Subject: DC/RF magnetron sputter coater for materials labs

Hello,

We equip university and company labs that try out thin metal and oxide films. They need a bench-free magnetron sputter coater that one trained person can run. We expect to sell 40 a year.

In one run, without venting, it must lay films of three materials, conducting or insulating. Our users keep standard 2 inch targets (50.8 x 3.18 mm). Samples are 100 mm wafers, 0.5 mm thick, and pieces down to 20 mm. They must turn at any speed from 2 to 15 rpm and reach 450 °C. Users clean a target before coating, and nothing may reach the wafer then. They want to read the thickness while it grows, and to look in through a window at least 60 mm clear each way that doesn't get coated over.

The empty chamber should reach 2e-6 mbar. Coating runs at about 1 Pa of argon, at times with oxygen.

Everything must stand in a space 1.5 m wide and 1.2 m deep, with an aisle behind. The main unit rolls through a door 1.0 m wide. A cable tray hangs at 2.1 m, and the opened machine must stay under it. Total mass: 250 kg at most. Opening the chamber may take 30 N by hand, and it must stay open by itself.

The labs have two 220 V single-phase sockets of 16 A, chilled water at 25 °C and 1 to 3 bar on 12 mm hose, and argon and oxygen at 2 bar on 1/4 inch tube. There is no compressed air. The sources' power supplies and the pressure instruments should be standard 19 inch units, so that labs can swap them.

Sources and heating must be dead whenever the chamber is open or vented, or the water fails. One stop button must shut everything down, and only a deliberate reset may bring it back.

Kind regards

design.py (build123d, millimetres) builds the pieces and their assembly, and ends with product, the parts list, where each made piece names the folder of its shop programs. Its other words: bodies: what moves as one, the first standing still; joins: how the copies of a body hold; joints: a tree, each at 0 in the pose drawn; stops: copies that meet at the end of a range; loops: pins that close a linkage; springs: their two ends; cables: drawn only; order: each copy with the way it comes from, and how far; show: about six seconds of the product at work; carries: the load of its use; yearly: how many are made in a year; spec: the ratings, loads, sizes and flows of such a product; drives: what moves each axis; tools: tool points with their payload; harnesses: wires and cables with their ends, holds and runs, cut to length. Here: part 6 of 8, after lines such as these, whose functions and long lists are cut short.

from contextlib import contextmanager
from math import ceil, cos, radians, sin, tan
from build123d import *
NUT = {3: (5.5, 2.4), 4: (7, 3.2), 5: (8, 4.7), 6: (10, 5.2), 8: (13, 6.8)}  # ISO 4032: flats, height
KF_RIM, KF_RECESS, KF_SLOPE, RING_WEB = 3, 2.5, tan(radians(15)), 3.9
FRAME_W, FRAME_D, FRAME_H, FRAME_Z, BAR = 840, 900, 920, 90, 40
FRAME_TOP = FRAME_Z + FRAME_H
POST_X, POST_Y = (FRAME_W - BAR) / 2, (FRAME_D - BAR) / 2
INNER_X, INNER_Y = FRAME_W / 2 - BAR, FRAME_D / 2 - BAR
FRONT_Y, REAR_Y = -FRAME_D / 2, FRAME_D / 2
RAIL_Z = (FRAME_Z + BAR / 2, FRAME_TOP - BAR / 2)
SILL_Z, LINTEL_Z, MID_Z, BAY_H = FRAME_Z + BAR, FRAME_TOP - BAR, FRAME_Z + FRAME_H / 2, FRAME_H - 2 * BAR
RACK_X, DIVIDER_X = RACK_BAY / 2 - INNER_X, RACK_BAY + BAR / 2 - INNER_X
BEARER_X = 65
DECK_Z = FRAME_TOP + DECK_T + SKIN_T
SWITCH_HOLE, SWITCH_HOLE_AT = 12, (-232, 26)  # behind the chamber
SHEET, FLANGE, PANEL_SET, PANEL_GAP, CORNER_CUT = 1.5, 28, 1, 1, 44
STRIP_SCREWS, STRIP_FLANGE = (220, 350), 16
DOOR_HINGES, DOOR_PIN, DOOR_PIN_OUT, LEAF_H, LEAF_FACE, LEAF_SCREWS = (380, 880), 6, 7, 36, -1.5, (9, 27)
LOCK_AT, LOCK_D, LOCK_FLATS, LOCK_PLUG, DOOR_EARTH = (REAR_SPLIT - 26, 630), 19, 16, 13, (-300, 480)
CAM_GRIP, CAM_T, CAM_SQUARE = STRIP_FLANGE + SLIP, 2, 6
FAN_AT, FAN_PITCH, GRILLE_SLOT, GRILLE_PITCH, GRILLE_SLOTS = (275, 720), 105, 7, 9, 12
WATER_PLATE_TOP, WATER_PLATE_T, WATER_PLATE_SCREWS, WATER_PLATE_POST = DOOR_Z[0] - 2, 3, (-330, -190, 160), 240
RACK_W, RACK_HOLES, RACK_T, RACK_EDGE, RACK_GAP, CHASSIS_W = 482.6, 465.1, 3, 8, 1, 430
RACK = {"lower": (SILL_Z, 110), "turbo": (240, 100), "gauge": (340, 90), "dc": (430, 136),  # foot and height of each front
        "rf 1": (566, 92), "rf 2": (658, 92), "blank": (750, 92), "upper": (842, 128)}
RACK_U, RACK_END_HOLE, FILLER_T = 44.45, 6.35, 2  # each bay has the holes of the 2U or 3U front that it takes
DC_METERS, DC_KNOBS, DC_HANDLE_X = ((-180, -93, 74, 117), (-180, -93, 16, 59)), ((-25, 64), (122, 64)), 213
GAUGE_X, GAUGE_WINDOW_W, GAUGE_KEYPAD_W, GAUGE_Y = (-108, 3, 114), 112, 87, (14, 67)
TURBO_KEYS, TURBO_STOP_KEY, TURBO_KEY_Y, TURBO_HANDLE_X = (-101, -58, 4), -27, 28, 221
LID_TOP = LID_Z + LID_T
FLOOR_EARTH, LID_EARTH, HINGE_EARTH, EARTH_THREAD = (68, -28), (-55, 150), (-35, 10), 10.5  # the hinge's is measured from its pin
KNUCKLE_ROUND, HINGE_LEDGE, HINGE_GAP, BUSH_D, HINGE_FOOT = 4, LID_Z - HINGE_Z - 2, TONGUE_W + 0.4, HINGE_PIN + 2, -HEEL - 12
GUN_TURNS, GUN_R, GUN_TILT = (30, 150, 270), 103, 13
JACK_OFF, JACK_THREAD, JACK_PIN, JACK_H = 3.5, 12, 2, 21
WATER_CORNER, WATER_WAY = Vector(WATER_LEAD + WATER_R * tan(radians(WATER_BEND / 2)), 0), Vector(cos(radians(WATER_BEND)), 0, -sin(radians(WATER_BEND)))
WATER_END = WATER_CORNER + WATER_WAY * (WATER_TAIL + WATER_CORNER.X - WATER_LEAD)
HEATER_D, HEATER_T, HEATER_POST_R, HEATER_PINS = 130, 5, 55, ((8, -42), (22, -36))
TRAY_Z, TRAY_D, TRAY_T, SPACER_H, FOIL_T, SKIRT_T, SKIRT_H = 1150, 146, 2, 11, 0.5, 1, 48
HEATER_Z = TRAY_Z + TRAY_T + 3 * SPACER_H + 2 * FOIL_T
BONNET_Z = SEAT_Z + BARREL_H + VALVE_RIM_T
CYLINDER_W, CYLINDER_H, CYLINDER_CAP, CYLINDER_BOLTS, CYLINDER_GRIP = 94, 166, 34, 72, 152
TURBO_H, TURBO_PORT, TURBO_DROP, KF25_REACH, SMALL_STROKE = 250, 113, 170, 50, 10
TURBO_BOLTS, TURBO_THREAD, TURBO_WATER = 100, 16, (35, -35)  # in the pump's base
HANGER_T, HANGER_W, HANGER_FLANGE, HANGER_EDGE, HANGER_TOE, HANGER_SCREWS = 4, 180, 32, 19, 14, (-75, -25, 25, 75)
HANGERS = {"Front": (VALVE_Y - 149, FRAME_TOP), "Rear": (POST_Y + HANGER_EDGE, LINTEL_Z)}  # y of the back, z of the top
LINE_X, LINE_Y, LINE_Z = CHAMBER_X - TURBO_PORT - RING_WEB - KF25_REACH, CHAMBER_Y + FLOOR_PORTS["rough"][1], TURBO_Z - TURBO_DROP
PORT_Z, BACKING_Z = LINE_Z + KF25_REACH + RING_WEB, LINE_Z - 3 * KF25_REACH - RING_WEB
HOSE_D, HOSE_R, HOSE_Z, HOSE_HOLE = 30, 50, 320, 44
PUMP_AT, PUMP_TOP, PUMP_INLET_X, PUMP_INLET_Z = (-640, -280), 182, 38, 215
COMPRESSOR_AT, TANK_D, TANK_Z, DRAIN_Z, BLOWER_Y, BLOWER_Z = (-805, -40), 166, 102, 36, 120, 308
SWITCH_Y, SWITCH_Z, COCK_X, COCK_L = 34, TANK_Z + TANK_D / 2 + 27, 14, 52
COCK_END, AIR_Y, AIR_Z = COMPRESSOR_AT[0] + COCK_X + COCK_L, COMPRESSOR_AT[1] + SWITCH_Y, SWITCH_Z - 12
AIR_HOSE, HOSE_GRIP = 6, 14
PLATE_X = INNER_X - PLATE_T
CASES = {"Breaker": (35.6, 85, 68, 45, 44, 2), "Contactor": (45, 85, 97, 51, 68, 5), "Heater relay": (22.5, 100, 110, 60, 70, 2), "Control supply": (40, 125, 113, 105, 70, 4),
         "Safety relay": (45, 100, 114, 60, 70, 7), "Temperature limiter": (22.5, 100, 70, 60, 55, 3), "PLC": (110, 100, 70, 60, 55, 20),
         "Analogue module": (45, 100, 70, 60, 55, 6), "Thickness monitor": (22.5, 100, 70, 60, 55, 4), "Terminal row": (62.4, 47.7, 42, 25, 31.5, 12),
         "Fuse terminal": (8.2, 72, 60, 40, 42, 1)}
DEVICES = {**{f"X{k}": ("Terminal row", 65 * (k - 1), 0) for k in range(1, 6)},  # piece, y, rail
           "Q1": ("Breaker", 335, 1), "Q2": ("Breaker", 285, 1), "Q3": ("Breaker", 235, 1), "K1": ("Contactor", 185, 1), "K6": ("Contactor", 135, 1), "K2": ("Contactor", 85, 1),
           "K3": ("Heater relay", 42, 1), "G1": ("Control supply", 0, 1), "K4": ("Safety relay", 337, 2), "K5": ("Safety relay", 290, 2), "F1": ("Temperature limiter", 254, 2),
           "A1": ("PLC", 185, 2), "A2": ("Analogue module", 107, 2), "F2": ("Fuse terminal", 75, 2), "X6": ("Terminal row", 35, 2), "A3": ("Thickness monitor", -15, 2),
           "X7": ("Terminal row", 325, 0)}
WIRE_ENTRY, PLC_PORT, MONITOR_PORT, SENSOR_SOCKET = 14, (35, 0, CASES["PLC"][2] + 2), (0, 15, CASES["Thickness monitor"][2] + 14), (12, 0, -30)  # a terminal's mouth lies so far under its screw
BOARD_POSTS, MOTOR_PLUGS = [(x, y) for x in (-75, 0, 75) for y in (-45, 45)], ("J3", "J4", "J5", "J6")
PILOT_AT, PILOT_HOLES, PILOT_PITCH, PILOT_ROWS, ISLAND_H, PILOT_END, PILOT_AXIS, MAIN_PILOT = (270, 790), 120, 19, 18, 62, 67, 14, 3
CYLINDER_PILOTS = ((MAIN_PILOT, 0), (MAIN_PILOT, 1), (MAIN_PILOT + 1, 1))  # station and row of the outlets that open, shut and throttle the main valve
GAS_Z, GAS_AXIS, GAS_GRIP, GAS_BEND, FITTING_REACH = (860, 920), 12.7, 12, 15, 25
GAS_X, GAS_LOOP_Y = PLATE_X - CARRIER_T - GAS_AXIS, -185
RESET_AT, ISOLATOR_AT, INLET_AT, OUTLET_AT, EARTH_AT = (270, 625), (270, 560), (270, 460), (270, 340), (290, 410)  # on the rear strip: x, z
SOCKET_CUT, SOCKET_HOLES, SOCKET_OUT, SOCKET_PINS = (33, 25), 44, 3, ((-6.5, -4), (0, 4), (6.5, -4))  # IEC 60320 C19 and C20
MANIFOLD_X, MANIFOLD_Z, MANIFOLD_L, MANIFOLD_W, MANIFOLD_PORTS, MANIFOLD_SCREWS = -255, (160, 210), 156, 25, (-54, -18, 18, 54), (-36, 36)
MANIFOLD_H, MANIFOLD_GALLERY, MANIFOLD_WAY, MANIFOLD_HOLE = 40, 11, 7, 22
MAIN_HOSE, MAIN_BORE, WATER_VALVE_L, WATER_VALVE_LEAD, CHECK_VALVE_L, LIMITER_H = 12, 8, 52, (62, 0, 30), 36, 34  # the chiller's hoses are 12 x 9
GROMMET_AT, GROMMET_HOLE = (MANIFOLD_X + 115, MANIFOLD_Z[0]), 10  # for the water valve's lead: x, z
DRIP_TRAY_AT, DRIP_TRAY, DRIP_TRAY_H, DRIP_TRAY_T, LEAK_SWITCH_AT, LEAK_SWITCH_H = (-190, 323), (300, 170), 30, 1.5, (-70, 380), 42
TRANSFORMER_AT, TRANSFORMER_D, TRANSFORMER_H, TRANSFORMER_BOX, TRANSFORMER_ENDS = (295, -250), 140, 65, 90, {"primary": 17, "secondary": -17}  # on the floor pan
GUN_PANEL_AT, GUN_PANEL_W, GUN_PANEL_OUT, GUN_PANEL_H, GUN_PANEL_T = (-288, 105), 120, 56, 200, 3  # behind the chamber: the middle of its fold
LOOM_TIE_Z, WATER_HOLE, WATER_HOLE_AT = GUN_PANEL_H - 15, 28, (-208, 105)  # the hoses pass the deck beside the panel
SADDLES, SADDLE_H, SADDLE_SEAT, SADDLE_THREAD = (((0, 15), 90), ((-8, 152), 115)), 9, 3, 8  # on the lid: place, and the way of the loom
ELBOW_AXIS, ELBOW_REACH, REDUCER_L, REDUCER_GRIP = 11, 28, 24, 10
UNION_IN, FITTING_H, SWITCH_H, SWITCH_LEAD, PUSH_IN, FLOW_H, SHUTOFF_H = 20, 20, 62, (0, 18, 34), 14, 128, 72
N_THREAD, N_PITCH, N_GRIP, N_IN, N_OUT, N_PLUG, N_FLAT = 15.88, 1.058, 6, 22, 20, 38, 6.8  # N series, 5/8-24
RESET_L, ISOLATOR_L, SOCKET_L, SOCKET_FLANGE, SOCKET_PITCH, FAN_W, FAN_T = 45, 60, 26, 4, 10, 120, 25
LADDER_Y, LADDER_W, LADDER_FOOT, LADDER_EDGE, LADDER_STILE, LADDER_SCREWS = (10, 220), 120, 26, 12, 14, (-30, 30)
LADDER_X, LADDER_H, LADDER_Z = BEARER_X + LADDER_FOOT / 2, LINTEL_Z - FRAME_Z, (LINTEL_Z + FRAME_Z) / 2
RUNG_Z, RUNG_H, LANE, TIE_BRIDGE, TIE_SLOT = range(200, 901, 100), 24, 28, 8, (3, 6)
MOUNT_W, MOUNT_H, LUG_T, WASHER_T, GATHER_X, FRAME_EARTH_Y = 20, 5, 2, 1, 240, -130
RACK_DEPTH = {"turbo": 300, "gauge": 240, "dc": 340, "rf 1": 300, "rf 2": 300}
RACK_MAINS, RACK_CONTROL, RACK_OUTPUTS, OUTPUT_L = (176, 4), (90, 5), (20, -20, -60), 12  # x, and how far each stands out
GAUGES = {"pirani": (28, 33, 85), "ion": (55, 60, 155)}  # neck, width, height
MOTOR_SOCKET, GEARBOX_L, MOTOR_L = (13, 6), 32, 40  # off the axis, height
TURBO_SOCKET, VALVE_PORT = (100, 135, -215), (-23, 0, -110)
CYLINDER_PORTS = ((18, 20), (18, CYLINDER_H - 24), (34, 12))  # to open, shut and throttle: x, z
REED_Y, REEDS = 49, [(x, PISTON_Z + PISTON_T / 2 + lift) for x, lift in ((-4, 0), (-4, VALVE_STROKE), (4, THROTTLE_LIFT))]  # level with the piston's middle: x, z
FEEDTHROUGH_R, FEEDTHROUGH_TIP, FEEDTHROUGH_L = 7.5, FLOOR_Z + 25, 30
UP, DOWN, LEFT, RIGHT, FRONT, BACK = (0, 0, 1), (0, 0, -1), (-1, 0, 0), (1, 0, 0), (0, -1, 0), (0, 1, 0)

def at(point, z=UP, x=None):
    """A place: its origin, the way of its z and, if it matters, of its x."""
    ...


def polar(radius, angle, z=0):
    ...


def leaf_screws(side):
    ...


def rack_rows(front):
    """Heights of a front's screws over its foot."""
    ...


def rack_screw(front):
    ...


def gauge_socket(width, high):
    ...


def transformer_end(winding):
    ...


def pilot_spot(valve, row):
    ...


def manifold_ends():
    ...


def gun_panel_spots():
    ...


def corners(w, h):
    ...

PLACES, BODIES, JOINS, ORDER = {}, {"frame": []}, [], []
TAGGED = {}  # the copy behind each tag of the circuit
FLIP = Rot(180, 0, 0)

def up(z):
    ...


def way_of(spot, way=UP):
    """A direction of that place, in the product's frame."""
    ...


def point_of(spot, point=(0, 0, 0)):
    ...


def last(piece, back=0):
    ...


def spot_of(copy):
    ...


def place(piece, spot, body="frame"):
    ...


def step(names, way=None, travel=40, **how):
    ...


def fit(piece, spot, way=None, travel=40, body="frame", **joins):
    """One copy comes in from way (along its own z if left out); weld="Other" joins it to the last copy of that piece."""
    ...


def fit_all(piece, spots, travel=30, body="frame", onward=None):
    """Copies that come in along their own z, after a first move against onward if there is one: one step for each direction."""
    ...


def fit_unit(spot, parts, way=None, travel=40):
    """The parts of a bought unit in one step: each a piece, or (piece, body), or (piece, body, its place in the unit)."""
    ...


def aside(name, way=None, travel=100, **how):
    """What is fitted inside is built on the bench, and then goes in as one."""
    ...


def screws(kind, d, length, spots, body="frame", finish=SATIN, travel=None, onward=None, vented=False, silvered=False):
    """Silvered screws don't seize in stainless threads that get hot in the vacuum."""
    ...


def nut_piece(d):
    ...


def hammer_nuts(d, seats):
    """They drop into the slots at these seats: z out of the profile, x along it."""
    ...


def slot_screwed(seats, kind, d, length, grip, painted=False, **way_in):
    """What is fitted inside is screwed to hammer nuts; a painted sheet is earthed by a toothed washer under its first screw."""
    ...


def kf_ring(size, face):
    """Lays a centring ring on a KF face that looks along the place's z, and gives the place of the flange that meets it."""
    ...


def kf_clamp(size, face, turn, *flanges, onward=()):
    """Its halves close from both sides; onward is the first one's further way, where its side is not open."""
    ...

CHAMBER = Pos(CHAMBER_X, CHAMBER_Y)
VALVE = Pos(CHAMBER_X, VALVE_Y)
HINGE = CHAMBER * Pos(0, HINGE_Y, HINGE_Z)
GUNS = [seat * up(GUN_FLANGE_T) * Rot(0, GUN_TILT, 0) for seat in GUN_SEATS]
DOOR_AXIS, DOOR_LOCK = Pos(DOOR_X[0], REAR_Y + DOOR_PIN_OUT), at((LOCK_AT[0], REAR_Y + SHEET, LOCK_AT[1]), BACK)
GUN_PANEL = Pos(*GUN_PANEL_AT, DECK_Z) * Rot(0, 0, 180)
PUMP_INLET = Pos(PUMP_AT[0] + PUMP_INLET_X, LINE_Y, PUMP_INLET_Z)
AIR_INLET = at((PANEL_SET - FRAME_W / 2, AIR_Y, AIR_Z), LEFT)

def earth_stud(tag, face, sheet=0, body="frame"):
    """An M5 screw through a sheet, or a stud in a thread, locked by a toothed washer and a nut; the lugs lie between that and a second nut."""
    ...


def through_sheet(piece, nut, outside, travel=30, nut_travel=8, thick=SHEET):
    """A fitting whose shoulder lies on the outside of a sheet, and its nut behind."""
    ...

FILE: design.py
def fit_rack():
    on = lambda piece, x, y=0: (piece, "frame", Pos(x, y))
    radio = ["RF supply", "RF bezel", "RF screen"]
    fronts = {"lower": ["Lower filler"], "rf 1": radio, "rf 2": radio, "blank": ["Rack blank"], "upper": ["Upper filler"],
              "turbo": ["Turbo controller", "Turbo fascia", on("Turbo meter", -205), on("Turbo meter", -178), on("Turbo stop key", TURBO_STOP_KEY, TURBO_KEY_Y),
                        on("Turbo handle", -TURBO_HANDLE_X), on("Turbo handle", TURBO_HANDLE_X)],
              "gauge": ["Gauge controller", *map(on, ("Gauge bezel", "Keypad bezel", "Gauge bezel"), GAUGE_X), *[on("Gauge readout", x, GAUGE_Y[1] - 14) for x in GAUGE_X[::2]]],
              "dc": ["DC supply", *[on(piece, (x0 + x1) / 2, (y0 + y1) / 2) for x0, x1, y0, y1 in DC_METERS for piece in ("DC meter", "DC readout")]]}
    for front, (foot, _) in RACK.items():
        spot, d = at((RACK_X, FRONT_Y, foot), FRONT), rack_screw(front)
        TAGGED[front] = fit_unit(spot, fronts[front], travel=380)[0]
        seat = FILLER_T - RACK_T if d == 3 else 0
        screws("Button", d, 8 if d == 3 else 12, [spot * Pos(side * RACK_HOLES / 2, y, seat) for side in (-1, 1) for y in rack_rows(front)])


def fit_floor_units():
    on = lambda piece, spot: (piece, "frame", spot)
    fit_unit(Pos(*PUMP_AT), ["Backing pump", "Pump sight glass", on("Pump exhaust cap", Pos(-28, 24, PUMP_TOP)), on("Pump plug", Pos(29, 25, PUMP_TOP)),
                             on("Pump plug", Pos(-25, 141, PUMP_TOP)), on("Pump handle", Pos(0, 180, PUMP_TOP)), on("Pump foot", Pos(48, 28))], LEFT)
    ends = ((Pos(LINE_X, LINE_Y, BACKING_Z) * FLIP, "Foreline tee-2"), (PUMP_INLET, "Backing pump-1"))
    for face, _ in ends:
        kf_ring(25, face)
    step([place("Backing hose", Pos(LINE_X, LINE_Y, BACKING_Z - RING_WEB))], in_place="threaded")  # its flange passes the bare hole
    step([place("Hose grommet", at((PANEL_SET - FRAME_W / 2, LINE_Y, HOSE_Z), RIGHT))], in_place="opened")
    JOINS.append(["Hose grommet-1", "Left panel-1", "snap"])
    for face, host in ends:
        kf_clamp(25, face, 90, "Backing hose-1", host)
    through_sheet("Bulkhead union", "Union nut", AIR_INLET, nut_travel=60)
    fit_unit(Pos(*COMPRESSOR_AT), [
        "Compressor tank", "Compressor motor", "Compressor pipe", "Compressor drain", on("Compressor fan", at((0, BLOWER_Y + 2, BLOWER_Z), BACK)),
        *[on("Compressor mount", Pos(side * 45, y) * Rot(0, 0, 90 - side * 90)) for side in (-1, 1) for y in (150, 320)],
        on("Compressor switch", up(SWITCH_Z)), on("Compressor button", Pos(0, 46, SWITCH_Z + 85)), on("Compressor gauge", at((0, 4, SWITCH_Z + 6), FRONT)),
        on("Compressor cock", Pos(COCK_X, SWITCH_Y, AIR_Z)), on("Compressor elbow", at((-14, BLOWER_Y, BLOWER_Z + 90), FRONT))], LEFT)
    step([place("Air hose", at((COCK_END - HOSE_GRIP, AIR_Y, AIR_Z), RIGHT))], in_place="threaded")
    JOINS.extend(["Air hose-1", last(fitting), "press"] for fitting in ("Compressor cock", "Bulkhead union"))  # push-in fittings grip by a collet


def rear_seats(xs, post, heights=(MID_Z,), rails=RAIL_Z):
    return [at((x, REAR_Y, z), BACK, RIGHT) for x in xs for z in rails] + [at((post, REAR_Y, z), BACK, UP) for z in heights]


REAR = at((0, REAR_Y + SHEET, 0), FRONT)


def fit_service_strip():
    inside = lambda spot: REAR * Pos(*spot, SHEET)
    outside = lambda spot: REAR * Pos(*spot) * FLIP
    with slot_screwed(rear_seats(STRIP_SCREWS, POST_X), "Button", 5, 12, SHEET), aside("service strip", BACK, 130):
        fit("Service strip", REAR)
        earth_stud("strip", inside(EARTH_AT), SHEET)
        fit("Cabinet fan", inside(FAN_AT))
        screws("Button", 4, 30, [outside(FAN_AT) * Pos(*spot) for spot in corners(FAN_PITCH, FAN_PITCH)])  # with thread locker
        fit_all(nut_piece(4), [inside(FAN_AT) * Pos(*spot, FAN_T) for spot in corners(FAN_PITCH, FAN_PITCH)], 15)
        through_sheet("Isolator", "Panel ring", outside(ISOLATOR_AT), 70)
        through_sheet("Reset button", "Panel ring", outside(RESET_AT), 70)
        for z, link in zip(GAS_Z, ("Gas link-1", "Gas link-3")):
            JOINS.append([through_sheet("Gas bulkhead", "Union nut", outside((GAS_X, z))), link, "crimp"])
        for piece, spot in (("Mains inlet", INLET_AT), ("Pump outlet", OUTLET_AT)):
            fit(piece, inside(spot))
            screws("Button", 3, 10, [outside(spot) * Pos(side * SOCKET_HOLES / 2, 0) for side in (-1, 1)])
            fit_all(nut_piece(3), [inside(spot) * Pos(side * SOCKET_HOLES / 2, 0, SOCKET_FLANGE) for side in (-1, 1)])


WATER_BRANCHES = (3 * ["Water fitting"] + ["Flow limiter"], 4 * ["Flow switch"])  # supply and return of the three guns and the turbopump
WATER_REACH = {"Water valve": WATER_VALVE_L, "Check valve": CHECK_VALVE_L, "Water fitting": FITTING_H, "Flow limiter": LIMITER_H, "Flow switch": SWITCH_H}


def fit_water_plate():
    plate = REAR * up(SHEET - WATER_PLATE_T)
    seats = rear_seats(WATER_PLATE_SCREWS, -POST_X, [WATER_PLATE_POST], RAIL_Z[:1])
    with slot_screwed(seats, "Button", 5, 12, WATER_PLATE_T), aside("water plate", BACK, 130):
        fit("Water plate", plate)
        fit("Lead grommet", plate * Pos(*GROMMET_AT, WATER_PLATE_T) * FLIP, press="Water plate")
        for z, valve, branches in zip(MANIFOLD_Z, ("Water valve", "Check valve"), WATER_BRANCHES):
            manifold = plate * Pos(MANIFOLD_X, z, WATER_PLATE_T)
            fit("Water manifold", manifold)
            screws("Button", 5, 10, [plate * Pos(MANIFOLD_X + x, z) * FLIP for x in MANIFOLD_SCREWS])
            for end in manifold_ends():
                fit("Manifold plug", manifold * end)
            fit(valve, manifold * FLIP)
            fit("Chiller fitting", manifold * FLIP * up(WATER_REACH[valve]))
            for x, branch in zip(MANIFOLD_PORTS, branches):
                fit(branch, manifold * Pos(x, 0, MANIFOLD_H))


def fit_drip_tray():
    fit("Drip tray", Pos(*DRIP_TRAY_AT, FRAME_Z), travel=60, glue="Floor pan")  # on adhesive pads
    fit("Leak switch", Pos(*LEAK_SWITCH_AT, FRAME_Z + DRIP_TRAY_T), travel=60, glue="Drip tray")


def fit_rear_door():
    """It opens with a key on breakers, controls, gas units and water joints; all terminals behind it are finger-safe."""
    hinges, grip = [DOOR_AXIS * up(z) for z in DOOR_HINGES], DOOR_PIN_OUT + LEAF_FACE
    post, cam = at((-INNER_X, POST_Y, DOOR_EARTH[1]), RIGHT, UP), DOOR_LOCK * up(-CAM_GRIP - CAM_T)
    hammer_nuts(5, [post])
    earth_stud("post", post)
    seats = [hinge * spot * up(-grip) for hinge in hinges for spot in leaf_screws(-1)]
    with slot_screwed(seats, "Sunk", 5, 16, grip), aside("door", path=[[-10, 0, 0], [0, 60, 0]]):
        fit("Rear door", REAR, body="door")
        earth_stud("door", REAR * Pos(*DOOR_EARTH, SHEET), SHEET, "door")
        fit("Lock nut", DOOR_LOCK * up(-SHEET) * FLIP, body="door")
        fit_unit(DOOR_LOCK, [("Lock barrel", "door"), ("Lock plug", "door lock")])
        fit("Lock cam", cam, FRONT, body="door lock")
        screws("Button", 4, 8, [cam * FLIP], "door lock")
        for hinge in hinges:
            fit_unit(hinge, [("Door leaf", "door"), "Post leaf"], BACK)
            screws("Sunk", 5, 12, [hinge * spot for spot in leaf_screws(1)], "door")
            fit_all(nut_piece(5), [hinge * spot * up(-grip) * FLIP for spot in leaf_screws(1)], body="door")
    with harness("Door earth", 190):
        run(lug("post", DOWN), lug("door", DOWN))
        wire("PE", "post.1", "door.1", "4 mm2 green-yellow flex")


def fit_transformer():
    under = Pos(*TRANSFORMER_AT, FRAME_Z - SHEET) * FLIP
    fit("Heater transformer", Pos(*TRANSFORMER_AT, FRAME_Z), travel=100)
    fit("Floor washer", under)
    screws("Cap", 8, 16, [under * up(WASHER_T)])


# ======== Wiring and hoses

HARNESSES, SPANS, SLACK = [], [], 1.01
HOSE, CORD, SIGNAL = ("PU hose 6x4", AIR_HOSE), ("3x1.0 cable", 6.3), ("4x0.25 screened cable", 5.3)
WATER_HOSE, COAX, LOOM_D = ("white PU hose 6x4", AIR_HOSE), ("grey RG400 coax", 5), 19.5
PAIR, QUAD, TYPE_K = ("2x0.25 cable", 4.2), ("4x0.25 cable", 4.8), ("4x0.25 type K extension cable", 4.8)
FEEDER, HEATER_CORD = ("grey RG393 coax", 9.9), ("2x2.5 cable", 8)
DC_AMPS, RF_AMPS, HEATER_AMPS = 1, 7, 12.5  # behind their matchers, the RF lines carry 350 V into 225 pF of cathode and cable: RG393 loses 10 W a metre, and warms by 20 K

# For each supply: its bulkhead on the gun panel, its gun, and the way in which the gun's elbow looks
GUN_FEEDS = {"dc": (2, 3, 120), "rf 1": (1, 2, 120), "rf 2": (3, 1, 135)}
# For each gun's inlet and outlet: the saddle, and the leading points on the lid
GUN_HOSES = (((0, (25, -30, 16), (100, -30, 22), (148, -32, 55)), (1, (18, 108, 18), (50, 125, 36))),
             ((1, (-5, 108, 20), (-45, 115, 32)), (0, (-25, -35, 16), (-100, -34, 22), (-148, -32, 55))),
             ((0, (-25, -42, 16), (-75, -80, 20), (-102, -110, 55)), (0, (25, -42, 16), (75, -80, 20), (102, -110, 55))))
# The field side of the terminal rows, from the front; within a row, like nets are bridged
TERMINALS = {"X1": "L1 N1 PE L1 N1 PE L1 N1 PE HEAT N1 PE", "X2": "L3 N3 PE L2 N2 PE PE PE PE PE PE PE",
             "X3": "TC+ TC- LIMIT+ LIMIT- ENABLE1 GND ENABLE2 GND ENABLE3 GND FIELD BACKED", "X4": "START GND FIELD SPEED COOL VACUUM PRESSURE GND FIELD SHUT FIELD OPEN",
             "X5": "LID1 LIDBACK1 LID2 LIDBACK2 POWER WATER1 WATER1 WATER2 WATER2 WATER3 FIELD WATER4", "X6": "+24V +24V +24V +24V +24V +24V GND GND GND GND GND GND",
             "X7": "PUMP DRY DRY GND FIELD THROTTLED"}
# A safety relay: 1 and 8 are its supply, 2-3 and 4-5 its channels, 9-10 its feedback loop, 6-13 and 11-12 its contacts; 7 signals that it is on
# The PLC: 40 and 2 are its own supply; 1 and 11 feed all its outputs, 3 to 10 and 12 to 20; 21 is the inputs' common
# The panel's wires: size and colour, amps, and each net's chains of terminals; a device's top row is numbered first
PANEL_WIRES = (
    ("2.5 mm2 brown", 15, {"L0": "inlet.1 isolator.1", "L": "isolator.3 Q1.1"}),
    ("2.5 mm2 blue", 15, {"N0": "inlet.3 isolator.2", "N": "isolator.4 Q1.2"}),
    ("2.5 mm2 brown", 4.4, {"L": "Q1.1 Q2.1 Q3.1"}),
    ("2.5 mm2 blue", 4.4, {"N": "Q1.2 Q2.2 Q3.2"}),
    ("2.5 mm2 green-yellow", 0, {"PE": "inlet.2 X2.12; X2.11 plate.1; X2.10 outlet.2; X2.9 strip.1; X2.7 X1.12; X1.9 G1.7", "GND>PE": "G1.4 X2.8"}),
    ("2.5 mm2 brown", 10.6, {"LK": "Q1.3 K1.1", "LM": "K1.6 K6.6", "L1": "K6.1 K3.4 X1.1"}),
    ("2.5 mm2 blue", 10.6, {"NK": "Q1.4 K1.2", "NM": "K1.7 K6.7", "N1": "K6.2 X1.2"}),
    ("1.5 mm2 brown", 4, {"HEAT": "K3.3 X1.10", "L2": "Q2.3 K2.6 X2.4", "L3": "X2.1 K2.1 outlet.1", "L4": "Q3.3 G1.5"}),
    ("1.5 mm2 blue", 4, {"N2": "Q2.4 K2.7 X2.5", "N3": "X2.2 K2.2 outlet.3", "N4": "Q3.4 G1.6"}),
    ("0.75 mm2 red", 4, {"+24V": "G1.1 X6.13; X6.1 J1.1", "FUSED": "J1.3 K4.6", "VMOT": "K4.13 J1.4"}),
    ("0.75 mm2 black", 4, {"GND": "X7.4 G1.3 X6.19; X6.7 J1.2"}),
    ("0.5 mm2 red", 1, {"+24V": "X6.2 screen.1; X6.3 fan.1; X6.15 A3.1; X6.4 gas1.7; X6.5 gas2.7; X6.6 A2.1 F2.1 F1.1 K5.1 K4.1; X6.14 K4.11; X6.16 A1.40",
                        "FIELD": "X7.5 F2.2 X4.3; X4.9 X3.11; X4.11 X5.11"}),
    ("0.5 mm2 black", 1, {"GND": "X6.8 screen.2; X6.23 fan.2; X6.24 A3.2; X6.9 gas1.8; X6.21 gas2.8; X6.10 pilots.9; X6.12 A2.2 A1.2; X6.20 A2.10 A1.21 F1.4 K5.8 K4.8; "
                                 "X6.22 K2.10 K6.10 K1.10 X3.6; X3.8 K3.2; X3.10 X4.2", "GND>COM": "X6.11 J2.5"}),
    ("0.5 mm2 orange", 1, {"STOP1": "K4.2 stop.1", "BACK1": "stop.2 K4.3", "STOP2": "K4.4 stop.3", "BACK2": "stop.4 K4.5", "SAFE": "K4.12 A1.11 A1.22 A1.1",
                           "CHECK1": "K4.9 K2.9", "CHECK2": "K2.4 reset.1", "RESET": "reset.2 K4.10", "PUMP": "A1.15 K2.5 X7.1",
                           "LID1": "K5.2 X5.1", "LIDBACK1": "X5.2 K5.3", "LID2": "K5.4 X5.3", "LIDBACK2": "X5.4 K5.5",
                           "CHECK3": "K5.9 K1.4", "CHECK4": "K1.9 K6.9", "CHECK5": "K6.4 K5.10",
                           "POWER": "A1.14 X5.5", "WATER3": "X5.10 F1.2", "COOL": "F1.3 X4.5", "VACUUM": "X4.6 K5.11 K5.6", "GUARD1": "K5.13 K1.5 A1.24", "GUARD2": "K5.12 K6.5"}),
    ("0.25 mm2 violet", 0.1, {"RUN1": "A1.3 J2.1", "RUN2": "A1.4 J2.2", "RUN3": "A1.5 J2.3", "RUN4": "A1.6 J2.4", "MAIN": "A1.7 pilots.3", "ROUGH": "A1.8 pilots.4",
                              "FORE": "A1.9 pilots.5", "START": "A1.10 X4.1", "GAS1": "A1.12 pilots.1", "GAS2": "A1.13 pilots.2", "WARM": "A1.16 K3.1",
                              "ENABLE1": "A1.17 X3.5", "ENABLE2": "A1.18 X3.7", "ENABLE3": "A1.19 X3.9", "THROTTLE": "A1.20 pilots.6",
                              "SET1": "A2.3 gas1.4", "SET2": "A2.4 gas2.4"}),
    ("0.25 mm2 grey", 0.01, {"SPEED": "X4.4 A1.23", "SHUT": "X4.10 A1.25", "OPEN": "X4.12 A1.26", "WATER1": "X5.6 A1.27", "WATER2": "X5.8 A1.28",
                             "WATER3": "F1.2 A1.29", "WATER4": "X5.12 A1.33", "LID": "K5.7 A1.34", "BACKED": "X3.12 A1.35", "COATED": "A3.5 A1.30",
                             "DRY": "X7.2 A1.36", "THROTTLED": "X7.6 A1.37", "FLOW1": "gas1.6 A2.5", "FLOW2": "gas2.6 A2.6", "PRESSURE": "X4.7 A2.9"}),
    ("0.25 mm2 yellow", 0.01, {"RS485A": "A3.6 A1.31", "RS485B": "A3.7 A1.32"}),
    ("0.25 mm2 green", 0, {"TC+": "X3.1 A2.7", "LIMIT+": "X3.3 F1.5"}),  # type K wire and terminals
    ("0.25 mm2 white", 0, {"TC-": "X3.2 A2.8", "LIMIT-": "X3.4 F1.6"}))


@contextmanager
def harness(name, *lengths):
    """It is laid right after the last step written so far; lengths are those of its free spans, in the order of its runs."""
    HARNESSES.append({"name": name, "ends": {}, "holds": {}, "runs": [], "wires": [], "cables": []})
    SPANS[:] = lengths
    yield
    HARNESSES[-1]["after"] = ORDER[-1]["put"][0]


def wire_end(name, copy, by, spot, pins=None, **more):
    """A plug or a terminal at that place of the copy: z is the way out, x the row."""
    spot = spot_of(copy) * spot
    if pins:
        more["pins"] = {str(pin): point_of(spot, point) for pin, point in pins.items()}
    HARNESSES[-1]["ends"][name] = {"on": copy, "by": by, "at": point_of(spot), "out": way_of(spot), "row": way_of(spot, RIGHT), **more}
    return name


def board_end(ref, **more):
    HARNESSES[-1]["ends"][ref] = {"board": "Drive board-1", "ref": ref, "out": LEFT, **more}
    return ref


def terminal_end(name, tag, numbers):
    """Ferrules in these terminals of one row of a rail device."""
    width, height, _, _, shoulder, poles = CASES[DEVICES[tag][0]]
    side = 1 if numbers[0] <= poles else -1
    along = {number: ((number - 1) % poles - (poles - 1) / 2) * width / poles for number in numbers}
    middle = (min(along.values()) + max(along.values())) / 2
    spot = at((-middle, side * height / 2, shoulder - WIRE_ENTRY), (0, side, 0), LEFT)
    return wire_end(name, TAGGED[tag], "ferrule", spot, {number: (y - middle, 0, 0) for number, y in along.items()})


def lug(name, way):
    """A ring on that earth stud, whose wire leaves this way."""
    nut = TAGGED[name]
    return wire_end(name, nut, "ring M5", at((0, 0, NUT[5][1]), way_of(spot_of(nut).inverse(), way), UP))


def rack_socket(front, x, out):
    return at((x, RACK[front][1] / 2, -RACK_T - RACK_DEPTH[front] - out), DOWN)


def hold(point, along, **how):
    holds = HARNESSES[-1]["holds"]
    holds[f"h{len(holds) + 1}"] = {**how, "at": point_of(Pos(point)), "along": list(along)}
    return f"h{len(holds)}"


def after_host(steps, host, new):
    """Writes a step right behind the one that puts the host."""
    for k, other in enumerate(steps):
        if host in other.get("put", ()):
            steps.insert(k + 1, new)
        after_host(other.get("steps", []), host, new)


def mounted(host, point, out, along, d):
    """A bundle of that diameter, tied to a mount that is stuck on as soon as its host is fitted."""
    mount = fit("Tie mount", at(point, out, along), travel=50)
    after_host(ORDER, host, ORDER.pop())
    JOINS.append([mount, host, "glue"])
    return hold(Vector(point) + Vector(out) * (MOUNT_H + d / 2), along, tie=mount)


def rung(ladder, lane, z, d, side=-1):
    """A bundle of that diameter, tied to a ladder's left or right face."""
    return hold((LADDER_X - SHEET / 2 + side * (SHEET + d) / 2, LADDER_Y[ladder - 1] + lane * LANE, z), UP, tie=f"Cable ladder-{ladder}")


def on_floor(x, y, d):
    return mounted("Floor pan-1", (x, y, FRAME_Z), UP, LEFT, d)


def from_terminals(y, d):
    """Where cables gather in front of the terminal rows, and their tie on the floor pan."""
    return hold((GATHER_X, y, FRAME_Z + MOUNT_H + d / 2), LEFT), on_floor(GATHER_X - 40, y, d)


def under_deck(x, y, along, d):
    return mounted("Deck-1", (x, y, FRAME_TOP), DOWN, along, d)


def on_left_panel(y, z, d):
    return mounted("Left panel-1", (PANEL_SET + SHEET - FRAME_W / 2, y, z), RIGHT, UP, d)


def free_length(start, onward):
    """A span between two holds in line lies straight; any other takes the harness's next length."""
    holds = [HARNESSES[-1]["holds"].get(str(stop)) for stop in (start, onward)]
    if all(holds):
        chord = Vector(holds[1]["at"]) - Vector(holds[0]["at"])
        if all(chord.normalized().cross(Vector(hold["along"])).length < 0.05 for hold in holds):
            return round(SLACK * chord.length)
    return SPANS.pop(0) if SPANS else 0


def run(*stops, **how):
    """Ends, holds and leading points in turn; wires that are dressed or lie in a duct take their length from the way."""
    via = []
    for stop, onward in zip(stops, stops[1:]):
        if not isinstance(stop, str):
            via.append(point_of(Pos(stop)))
        else:
            via += [stop] if "dressed" in how or "in" in how else [stop, free_length(stop, onward)]
    HARNESSES[-1]["runs"].append({"via": [*via, stops[-1]], **how})


def cable(kind, start, end, **more):
    HARNESSES[-1]["cables"].append({"kind": kind[0], "d": kind[1], "from": start, "to": end, **more})


def wire(net, start, end, size, amps=0):
    HARNESSES[-1]["wires"].append([net, start, end, size, amps])


def field_cable(kind, tag, first, far, pins, amps):
    """A cable from neighbouring terminals of a row to these pins of its far end; it gives the near end."""
    nets, below = TERMINALS[tag].split()[first - 1:], first + CASES["Terminal row"][-1]
    numbers = range(below, below + len(pins))
    colours = ("brown", "blue", "green-yellow") if kind == CORD else ("white", "brown", "green", "yellow")
    near = terminal_end(f"{tag}_{first}", tag, numbers)
    cable(kind, near, far, cores=[[net, str(number), str(pin), colour, amps * (net != "PE")] for net, number, pin, colour in zip(nets, numbers, pins, colours)])
    return near


def wire_heater():
    """In the vacuum, barrel connectors join the feedthrough's pins to the heater and its thermocouple."""
    tip = FEEDTHROUGH_TIP - PORT_Z + RING_WEB
    pins = lambda *turns: {pin: polar(FEEDTHROUGH_R, turn) for pin, turn in enumerate(turns, 1)}
    with harness("Heater leads", 100, 105):
        for k, (net, turn, stud) in enumerate(zip(("H1", "H2"), (180, 0), HEATER_PINS), 1):
            run(wire_end(f"pin{k}", "Heater feedthrough-1", "screw", Pos(polar(FEEDTHROUGH_R, turn, tip))),
                wire_end(f"stud{k}", "Heater-1", "screw", at((*stud, TRAY_Z - HEATER_Z - 12), DOWN)))
            wire(net, f"pin{k}.1", f"stud{k}.1", "AWG14 white ceramic beads", HEATER_AMPS)
    with harness("Thermocouple leads", 110):
        run(wire_end("pins", "Heater feedthrough-1", "screw", up(tip), pins(60, 120, 240, 300)), wire_end("probe", "Thermocouple-1", "lead", at((0, 0, TRAY_Z - HEATER_Z - 16), DOWN)))
        for k, net in enumerate(TERMINALS["X3"].split()[:4], 1):
            wire(net, f"pins.{k}", f"probe.{k}", "AWG28 PTFE " + ("white", "green")[k % 2])


def wire_heater_supply():
    """The heater runs on 48 V with an earthed middle: 34 V peak to the chamber can't strike in argon."""
    winding = lambda name: wire_end(name, "Heater transformer-1", "ferrule", transformer_end(name), pitch=8)
    with harness("Heater mains", 240):
        run(field_cable(CORD, "X1", 10, "primary", (1, 2, 3), 2.9), (335, -40, 110), winding("primary"))
    with harness("Heater supply", 210, 190, 135, 350, 72, 490):
        ties = [rung(1, 0, z, d, 1) for z, d in zip(RUNG_Z[0:5:2], (5, 12, 12))]
        fork = hold((LADDER_X + 15, LADDER_Y[0], RUNG_Z[1] + 30), UP)
        run(field_cable(TYPE_K, "X3", 1, "heater", (3, 4, 5, 6), 0), on_floor(GATHER_X - 40, 60, 5), ties[0], fork)
        run(winding("secondary"), fork)
        run(fork, *ties[1:], (100, -60, 760), (20, -200, 775),
            wire_end("heater", "Heater feedthrough-1", "M23 7", at((0, 0, -FEEDTHROUGH_L), DOWN), amps=15, mm2=2.5), cover="ties")
        cable(HEATER_CORD, "secondary", "heater", cores=[[f"H{k}", str(k), str(k), colour, HEATER_AMPS] for k, colour in enumerate(("black", "grey"), 1)])


def wire_lid_switch():
    with harness("Lid switch", 205, 180, 255, 215, 540):
        switch = wire_end("switch", "Lid switch-1", "lead", at((0, 0, 0), DOWN))
        run(field_cable(QUAD, "X5", 1, switch, (1, 2, 3, 4), 0.03), on_floor(GATHER_X - 40, LADDER_Y[1] + LANE + 10, 5), *[rung(2, 1, z, 5, 1) for z in RUNG_Z[0:7:3]],
            mounted("Side rail-5", (BEARER_X, 110, LINTEL_Z), DOWN, LEFT, 5), under_deck(-130, 70, LEFT, 5),
            *[(*SWITCH_HOLE_AT, z) for z in (FRAME_TOP - 15, DECK_Z + 40)], switch)


def wire_motors():
    with harness("Motors", 90, 195, 180, 125, 295, 95, 165, 215, 75, 210, 205, 235, 70, 195):
        start, plate = hold((PLATE_X - 45, 20, 890), UP), mounted("Mounting plate-1", (PLATE_X, -20, 950), LEFT, FRONT, 8)
        bearer = mounted("Side rail-5", (BEARER_X, -95, LINTEL_Z), DOWN, LEFT, 8)
        run(start, plate, under_deck(230, -95, LEFT, 8), bearer, cover="braid")
        ways = ([bearer, (0, -100, 835)], [bearer, under_deck(0, 30, (-0.6, 0.8, 0), 4)],
                [bearer, under_deck(20, -270, (-0.6, -0.8, 0), 4), under_deck(-160, -320, LEFT, 4)], [bearer, (10, -125, 900)])
        for k, (ref, way) in enumerate(zip(MOTOR_PLUGS, ways), 1):
            run(board_end(ref, keyed="label"), start)
            copy, gearbox = (f"Shutter motor-{k - 1}", 0) if k > 1 else ("Stage motor-1", GEARBOX_L)
            motor = wire_end(f"M{k}", copy, "JST PH 6", at((MOTOR_SOCKET[0], 0, -gearbox - MOTOR_L - MOTOR_SOCKET[1]), DOWN, BACK), keyed="length")
            run(*way, motor, cover="braid")
            for pin, (phase, far, colour) in enumerate((("A2", 3, "green"), ("A1", 1, "black"), ("B1", 4, "red"), ("B2", 6, "blue")), 1):
                wire(f"M{k}{phase}", f"{ref}.{pin}", f"{motor}.{far}", "AWG24 " + colour, 0.85)


def rack_loom(lane, y, bundles, by, socket, pins, *cables):
    """One cable from the terminals to each rack unit; each leaves the ladder at the rung below its unit. It gives the place where they gather."""
    (fork, floor), ties = from_terminals(y, bundles[0]), [rung(1, lane, z, d) for z, d in zip(RUNG_Z, bundles)]
    run(fork, floor, (LADDER_X + 15, LADDER_Y[0] + lane * (LANE - 5), FRAME_Z + 40), *ties, cover="ties")
    for front, tie, (kind, tag, first, amps) in zip(RACK_DEPTH, ties, cables):
        run(field_cable(kind, tag, first, front, pins[:2] if kind == PAIR else pins, amps), fork)
        run(tie, wire_end(front, TAGGED[front], by, rack_socket(front, *socket), keyed="length"))
    return fork

def wire_rack():
    with harness("Rack mains", 200, 175, 145, 185, 195, 160, 130, 165, 165, 165, 160):
        rack_loom(-1, -LANE, (17, 15, 13, 12.5, 6.5), "C13", RACK_MAINS, ("L", "N", "PE"),
                  (CORD, "X2", 1, 2), (CORD, "X2", 4, 0.2), (CORD, "X1", 1, 2.7), (CORD, "X1", 4, 2.5), (CORD, "X1", 7, 2.5))
    with harness("Rack signals", 265, 165, 245, 170, 295, 170, 225, 165, 260, 165, 255, 160):
        fork = rack_loom(1, 160, (14.5, 13.5, 9, 8.5, 4.5), "D-sub 9", RACK_CONTROL, (1, 2, 3, 4),
                         (QUAD, "X4", 1, 0.02), (SIGNAL, "X4", 5, 0.2), (PAIR, "X3", 5, 0.02), (PAIR, "X3", 7, 0.02), (PAIR, "X3", 9, 0.02))
        run(field_cable(PAIR, "X3", 11, "gauge", (5, 6), 0.02), fork)
    with harness("Pump and gauges", 78, 350, 155, 395, 505, 415, 260):
        low, (*ties, high) = hold((LADDER_X - 35, LADDER_Y[1] - LANE, RUNG_Z[3] - 70), (0.6, 0, 0.8)), [rung(2, -1, z, 17) for z in RUNG_Z[3:6]]
        run(low, *ties, high, cover="spiral")  # the wrap keeps the jackets off the ladder's edges
        links = [("turbo", 0, "M23 12", ("turbopump cable", 8), 5, "Turbopump-1", at(polar(*TURBO_SOCKET), polar(1, TURBO_SOCKET[1])))]
        links += [("gauge", k, "M12 8", ("gauge cable", 5.5), 1, use.title() + " gauge-1", gauge_socket(*sizes[1:])) for k, (use, sizes) in enumerate(GAUGES.items())]
        for k, (front, socket, by, kind, amps, copy, spot) in enumerate(links, 1):
            near, far = wire_end(f"rack{k}", TAGGED[front], by, rack_socket(front, RACK_OUTPUTS[socket], OUTPUT_L), keyed="coding"), wire_end(f"head{k}", copy, by, spot, keyed="coding")
            run(near, low)
            run(high, far)
            cable(kind, near, far, amps=amps)
    with harness("Foreline gauge", 395, 300):
        run(wire_end("rack", TAGGED["gauge"], "M12 8", rack_socket("gauge", RACK_OUTPUTS[2], OUTPUT_L), keyed="coding"), *[on_left_panel(66, z, 5.5) for z in (520, 680, 840)],
            wire_end("head", "Pirani gauge-2", "M12 8", gauge_socket(*GAUGES["pirani"][1:]), keyed="coding"))
        cable(("gauge cable", 5.5), "rack", "head", amps=0.1)
    for (front, (bulkhead, k, _)), length in zip(GUN_FEEDS.items(), (585, 475, 430)):
        with harness(f"Gun power {k}", length):
            for name, copy, jack, travel in (("supply", TAGGED[front], rack_socket(front, RACK_OUTPUTS[0], OUTPUT_L), 60), ("panel", f"Coax bulkhead-{bulkhead}", at((0, 0, -N_IN), DOWN), 420)):
                wire_end(name, copy, "BNC", jack * up(N_PLUG), drawn=fit("Feeder plug", spot_of(copy) * jack, travel=travel))
            run("supply", "panel")
            cable(FEEDER, "supply", "panel", amps=DC_AMPS if front == "dc" else RF_AMPS)


def gun_lead(front, kind, plug, elbow, amps):
    """A coaxial lead from the gun panel to that supply's gun; it gives both ends and the elbow's place."""
    bulkhead, gun, turn = GUN_FEEDS[front]
    socket, jack, seat = f"Coax bulkhead-{bulkhead}", f"Gun jack-{gun}", up(JACK_H) * Rot(0, 0, turn - GUN_TURNS[gun - 1])
    near = wire_end("panel", socket, "BNC", up(N_OUT + N_PLUG), drawn=fit(plug, spot_of(socket) * up(N_OUT), travel=200))
    far = wire_end("gun", jack, "BNC", seat * at((ELBOW_REACH, 0, ELBOW_AXIS), RIGHT), drawn=fit(elbow, spot_of(jack) * seat, body="lid"))
    cable(kind, near, far, amps=amps)
    return near, far, spot_of(jack) * seat


def on_gun_panel(front, d):
    """A bundle of that diameter, tied to the panel's leg over that supply's bulkhead."""
    _, y = gun_panel_spots()[GUN_FEEDS[front][0] - 1]
    return hold(point_of(GUN_PANEL, (-GUN_PANEL_T - d / 2, y, LOOM_TIE_Z)), UP, tie="Gun panel-1")


def wire_guns():
    # The hoses run without a joint from the manifolds up the left panel, through the deck and round the lid's hinge; the DC lead goes with them
    saddles = [CHAMBER * Pos(*spot, LID_TOP) * Rot(0, 0, turn) for spot, turn in SADDLES]
    fit_all("Tie saddle", saddles, 260, "lid")
    screws("Button", 4, 10, [saddle * up(SADDLE_SEAT) for saddle in saddles], "lid", travel=260)
    on_lid = lambda *points: [point_of(CHAMBER * up(LID_TOP), point) for point in points]
    with harness("Gun loom", 275, 385, 145, 135, 310, 250, 515, 175, 260, 185, 190, 195, 250, 205, 460, 200, 535, 130, 185, 140, 265, 155, 250, 175, 375):
        under, foot = hold((*WATER_HOLE_AT, FRAME_TOP - 60), UP), on_gun_panel("dc", LOOM_D)
        ties = [hold(point_of(saddle, (0, 0, SADDLE_H + d / 2)), way_of(saddle, RIGHT), tie=f"Tie saddle-{k}") for k, (saddle, d) in enumerate(zip(saddles, (15, LOOM_D)), 1)]
        run(under, (*WATER_HOLE_AT, DECK_Z), foot, cover="grey braid")
        run(foot, ties[1], cover="grey braid")
        run(*ties, cover="grey braid")
        near, far, elbow = gun_lead("dc", COAX, "Coax plug", "Coax elbow", DC_AMPS)
        run(near, foot)
        run(ties[0], *on_lid((-8, -30, 22)), *[point_of(elbow, (60, 0, z)) for z in (-150, -90, -30)], far)
        for row, (use, y) in enumerate((("in", 190), ("out", 250))):
            low = hold((MANIFOLD_X - 50, y + 50 - 50 * row, MANIFOLD_Z[row] + 70), (-0.6, -0.48, 0.64))
            wall = [on_left_panel(y, z, 14.5) for z in (430, 540)]
            run(low, *wall, (LINE_X + 30, y - 50, 680), under, cover="ties")
            for k, branch in enumerate(WATER_BRANCHES[row], 1):
                near = wire_end(f"{use}{k}", f"{branch}-{WATER_BRANCHES[row][:k].count(branch)}", "fitting", up(WATER_REACH[branch]))
                run(near, low)
                if k > len(GUNS):
                    far = wire_end(f"pump{use}", "Turbopump-1", "fitting", at((TURBO_WATER[1 - row], 0, -TURBO_H - PUSH_IN), DOWN))
                    run(wall[-1], far)
                else:
                    copy, (saddle, *way) = f"Water tube-{2 * k - 1 + row}", GUN_HOSES[k - 1][row]
                    reducer = fit("Hose reducer", spot_of(copy) * at(WATER_END, WATER_WAY, BACK), body="lid")
                    JOINS.append([reducer, copy, "press"])  # a push-in fitting grips by a collet
                    far = wire_end(f"gun{k}{use}", reducer, "fitting", up(REDUCER_L - REDUCER_GRIP))
                    run(ties[saddle], *on_lid(*way), far)
                cable(WATER_HOSE, near, far)
    # Each RF lead hangs by itself in free air, and serves one of the rear guns
    for k, (lengths, *way) in enumerate((((127, 530), (-305, 50, 1560)), ((127, 675), (-200, 150, 1500))), 1):
        with harness(f"RF lead {k}", *lengths):
            near, far, _ = gun_lead(f"rf {k}", FEEDER, "Feeder plug", "Feeder elbow", RF_AMPS)
            run(near, on_gun_panel(f"rf {k}", FEEDER[1]), *way, far)


def wire_sensor():
    # The crystal's lead goes down through the deck's service hole
    with harness("Crystal", 275, 125, 230):
        run(wire_end("monitor", TAGGED["A3"], "BNC", Pos(MONITOR_PORT)), rung(1, -1, RUNG_Z[6], 3, 1), rung(1, -1, RUNG_Z[7], 3, 1),
            mounted("Side rail-5", (BEARER_X + BAR / 2, 60, RAIL_Z[1] - 10), RIGHT, UP, 3), (98, 90, DECK_Z), (80, 68, 1110),
            wire_end("sensor", "Thickness sensor-1", "BNC", at(SENSOR_SOCKET, DOWN)))
        cable(("grey RG316 coax", 2.5), "monitor", "sensor")


def wire_earths():
    with harness("Frame earth", 80, 160):
        run(terminal_end("X2", "X2", [20]), mounted("Mounting plate-1", (PLATE_X, 30, 135), LEFT, FRONT, 4.2), lug("frame", BACK))
        wire("PE", "X2.20", "frame.1", "4 mm2 green-yellow")
    with harness("Chamber earth", 165, 230, 350):
        run(terminal_end("X2", "X2", [23]), on_floor(GATHER_X, 100, 4.2), *[rung(1, 1, z, 4.2, 1) for z in RUNG_Z[0:7]], (0, -120, 930), lug("chamber", RIGHT))
        wire("PE", "X2.23", "chamber.1", "4 mm2 green-yellow")
    # The hinge's bushes and the seal insulate the lid, so a strap earths it
    top, foot = CHAMBER * Pos(*LID_EARTH, LID_TOP), Pos(*HINGE_EARTH, HINGE_FOOT) * FLIP
    washer = fit("Toothed washer", top, body="lid")
    fit("Toothed washer", HINGE * foot * up(LUG_T))
    for face, body in ((top, "lid"), (HINGE * foot, "frame")):
        screws("Button", 5, 10, [face * up(LUG_T + WASHER_T)], body)
    with harness("Lid earth", 140):
        run(wire_end("lid", washer, "ring M5", at((0, 0, WASHER_T), LEFT, UP)), wire_end("hinge", "Hinge block-1", "ring M5", foot * at((0, 0, 0), LEFT, UP)))
        wire("PE", "hinge.1", "lid.1", "4 mm2 green-yellow flex")


def pilot_port(valve, row):
    return wire_end(f"pilot{valve}{'AB'[row]}", "Pilot valves-1", "fitting", pilot_spot(valve, row))


def pipe_air():
    with harness("Air supply", 410, 240, 560):
        run(wire_end("inlet", last("Bulkhead union"), "fitting", at((0, 0, -UNION_IN), DOWN)), on_floor(-100, 200, AIR_HOSE), *[rung(2, 1, z, AIR_HOSE) for z in RUNG_Z[0:5:2]],
            (40, 310, 730), (200, 385, 800), wire_end("island", "Pilot valves-1", "fitting", at((-PILOT_END - PUSH_IN, 0, PILOT_AXIS), LEFT)))
        cable(HOSE, "inlet", "island")
    for k, length in enumerate((145, 200), 1):
        with harness(f"Gas valve air {k}", length):
            ends = pilot_port(k, 0), wire_end("valve", f"Gas valve-{k}", "fitting", up(SHUTOFF_H + PUSH_IN))
            run(*ends)
            cable(HOSE, *ends)
    with harness("Vacuum valves", 185, 110, 400, 155, 140, 170, 250, 160, 145, 150, 165, 150, 385, 145, 355, 185, 300, 165, 140, 165, 240, 195, 155):
        ties = [mounted("Cross rail-4", (120, POST_Y, LINTEL_Z), DOWN, LEFT, 16)]
        ties += [mounted("Rear hanger-1", (x, HANGERS["Rear"][0] - HANGER_T, LINTEL_Z - 30), FRONT, LEFT, 15) for x in (-50, -150)]
        start, joining = hold((215, 330, 880), (0, 0.6, 0.8)), hold((20, POST_Y + 2, LINTEL_Z - 29), LEFT)
        run(start, ties[0], joining, *ties[1:], cover="ties")
        fork = hold(point_of(VALVE, polar(118, 120, BONNET_Z - 40)), UP)
        run(ties[-1], point_of(VALVE, polar(106, 157, LINTEL_Z)), point_of(VALVE, polar(106, 157, DECK_Z + 40)), fork, cover="ties")
        for k, (pilot, (x, z)) in enumerate(zip(CYLINDER_PILOTS, CYLINDER_PORTS), 1):
            ends = pilot_port(*pilot), wire_end(f"cylinder{k}", "Valve cylinder-1", "fitting", at((x, CYLINDER_W / 2 + PUSH_IN, z), BACK))
            run(ends[0], start)
            run(fork, ends[1])
            cable(HOSE, *ends)
        for k in (1, 2):
            ends = pilot_port(MAIN_PILOT + k, 0), wire_end(f"valve{k}", f"Angle valve-{k}", "fitting", at(VALVE_PORT, LEFT) * up(PUSH_IN))
            run(ends[0], start)
            run(*([joining, under_deck(10, 290, FRONT, AIR_HOSE), under_deck(-10, 150, FRONT, AIR_HOSE), (-120, 20, 800)] if k == 1 else ties[-1:]), ends[1])
            cable(HOSE, *ends)
        low, floor = from_terminals(LADDER_Y[1], 6)
        run(low, floor, *[rung(2, 0, z, 6) for z in RUNG_Z[0::3]], joining, cover="ties")
        for k, ((x, z), terminal) in enumerate(zip(REEDS, (("X4", 9), ("X4", 11), ("X7", 5))), 1):
            reed = wire_end(f"reed{k}", "Valve cylinder-1", "lead", at((x - 3, REED_Y + 2, z + 8), LEFT, UP))
            run(field_cable(("2x0.14 cable", 2.9), *terminal, reed, (1, 2), 0.01), low)
            run(fork, reed)


def wire_water():
    with harness("Flow switches", 220, 180, 220, 175, 180, 170, 140, 170, 100):
        (fork, floor), far = from_terminals(330, 10), hold((MANIFOLD_X + 130, 340, MANIFOLD_Z[1] + 30), (-0.8, 0, 0.6))
        run(fork, floor, on_floor(20, 330, 10), far, cover="ties")
        for k in range(1, len(MANIFOLD_PORTS) + 1):
            switch = wire_end(f"switch{k}", f"Flow switch-{k}", "lead", at(SWITCH_LEAD, BACK))
            run(field_cable(PAIR, "X5", 2 * k + 3, switch, (1, 2), 0.2), fork)
            run(far, switch)
    with harness("Water valve", 185, 160, 180, 320):
        (fork, floor), far = from_terminals(LEAK_SWITCH_AT[1], 7), on_floor(60, LEAK_SWITCH_AT[1], 7)
        run(fork, floor, far, cover="ties")
        ends = wire_end("float", "Leak switch-1", "lead", up(LEAK_SWITCH_H)), wire_end("coil", "Water valve-1", "lead", at(WATER_VALVE_LEAD, RIGHT))
        for first, end, way in zip((1, 3), ends, ([], [(GROMMET_AT[0], REAR_Y + off, GROMMET_AT[1]) for off in (-20, 10)])):
            run(field_cable(PAIR, "X7", first, end, (1, 2), 0.2), fork)
            run(far, *way, end)
        HARNESSES[-1]["ends"]["X7_3"]["fitted_in_place"] = True  # the valve's lead is stripped after it has passed the grommet
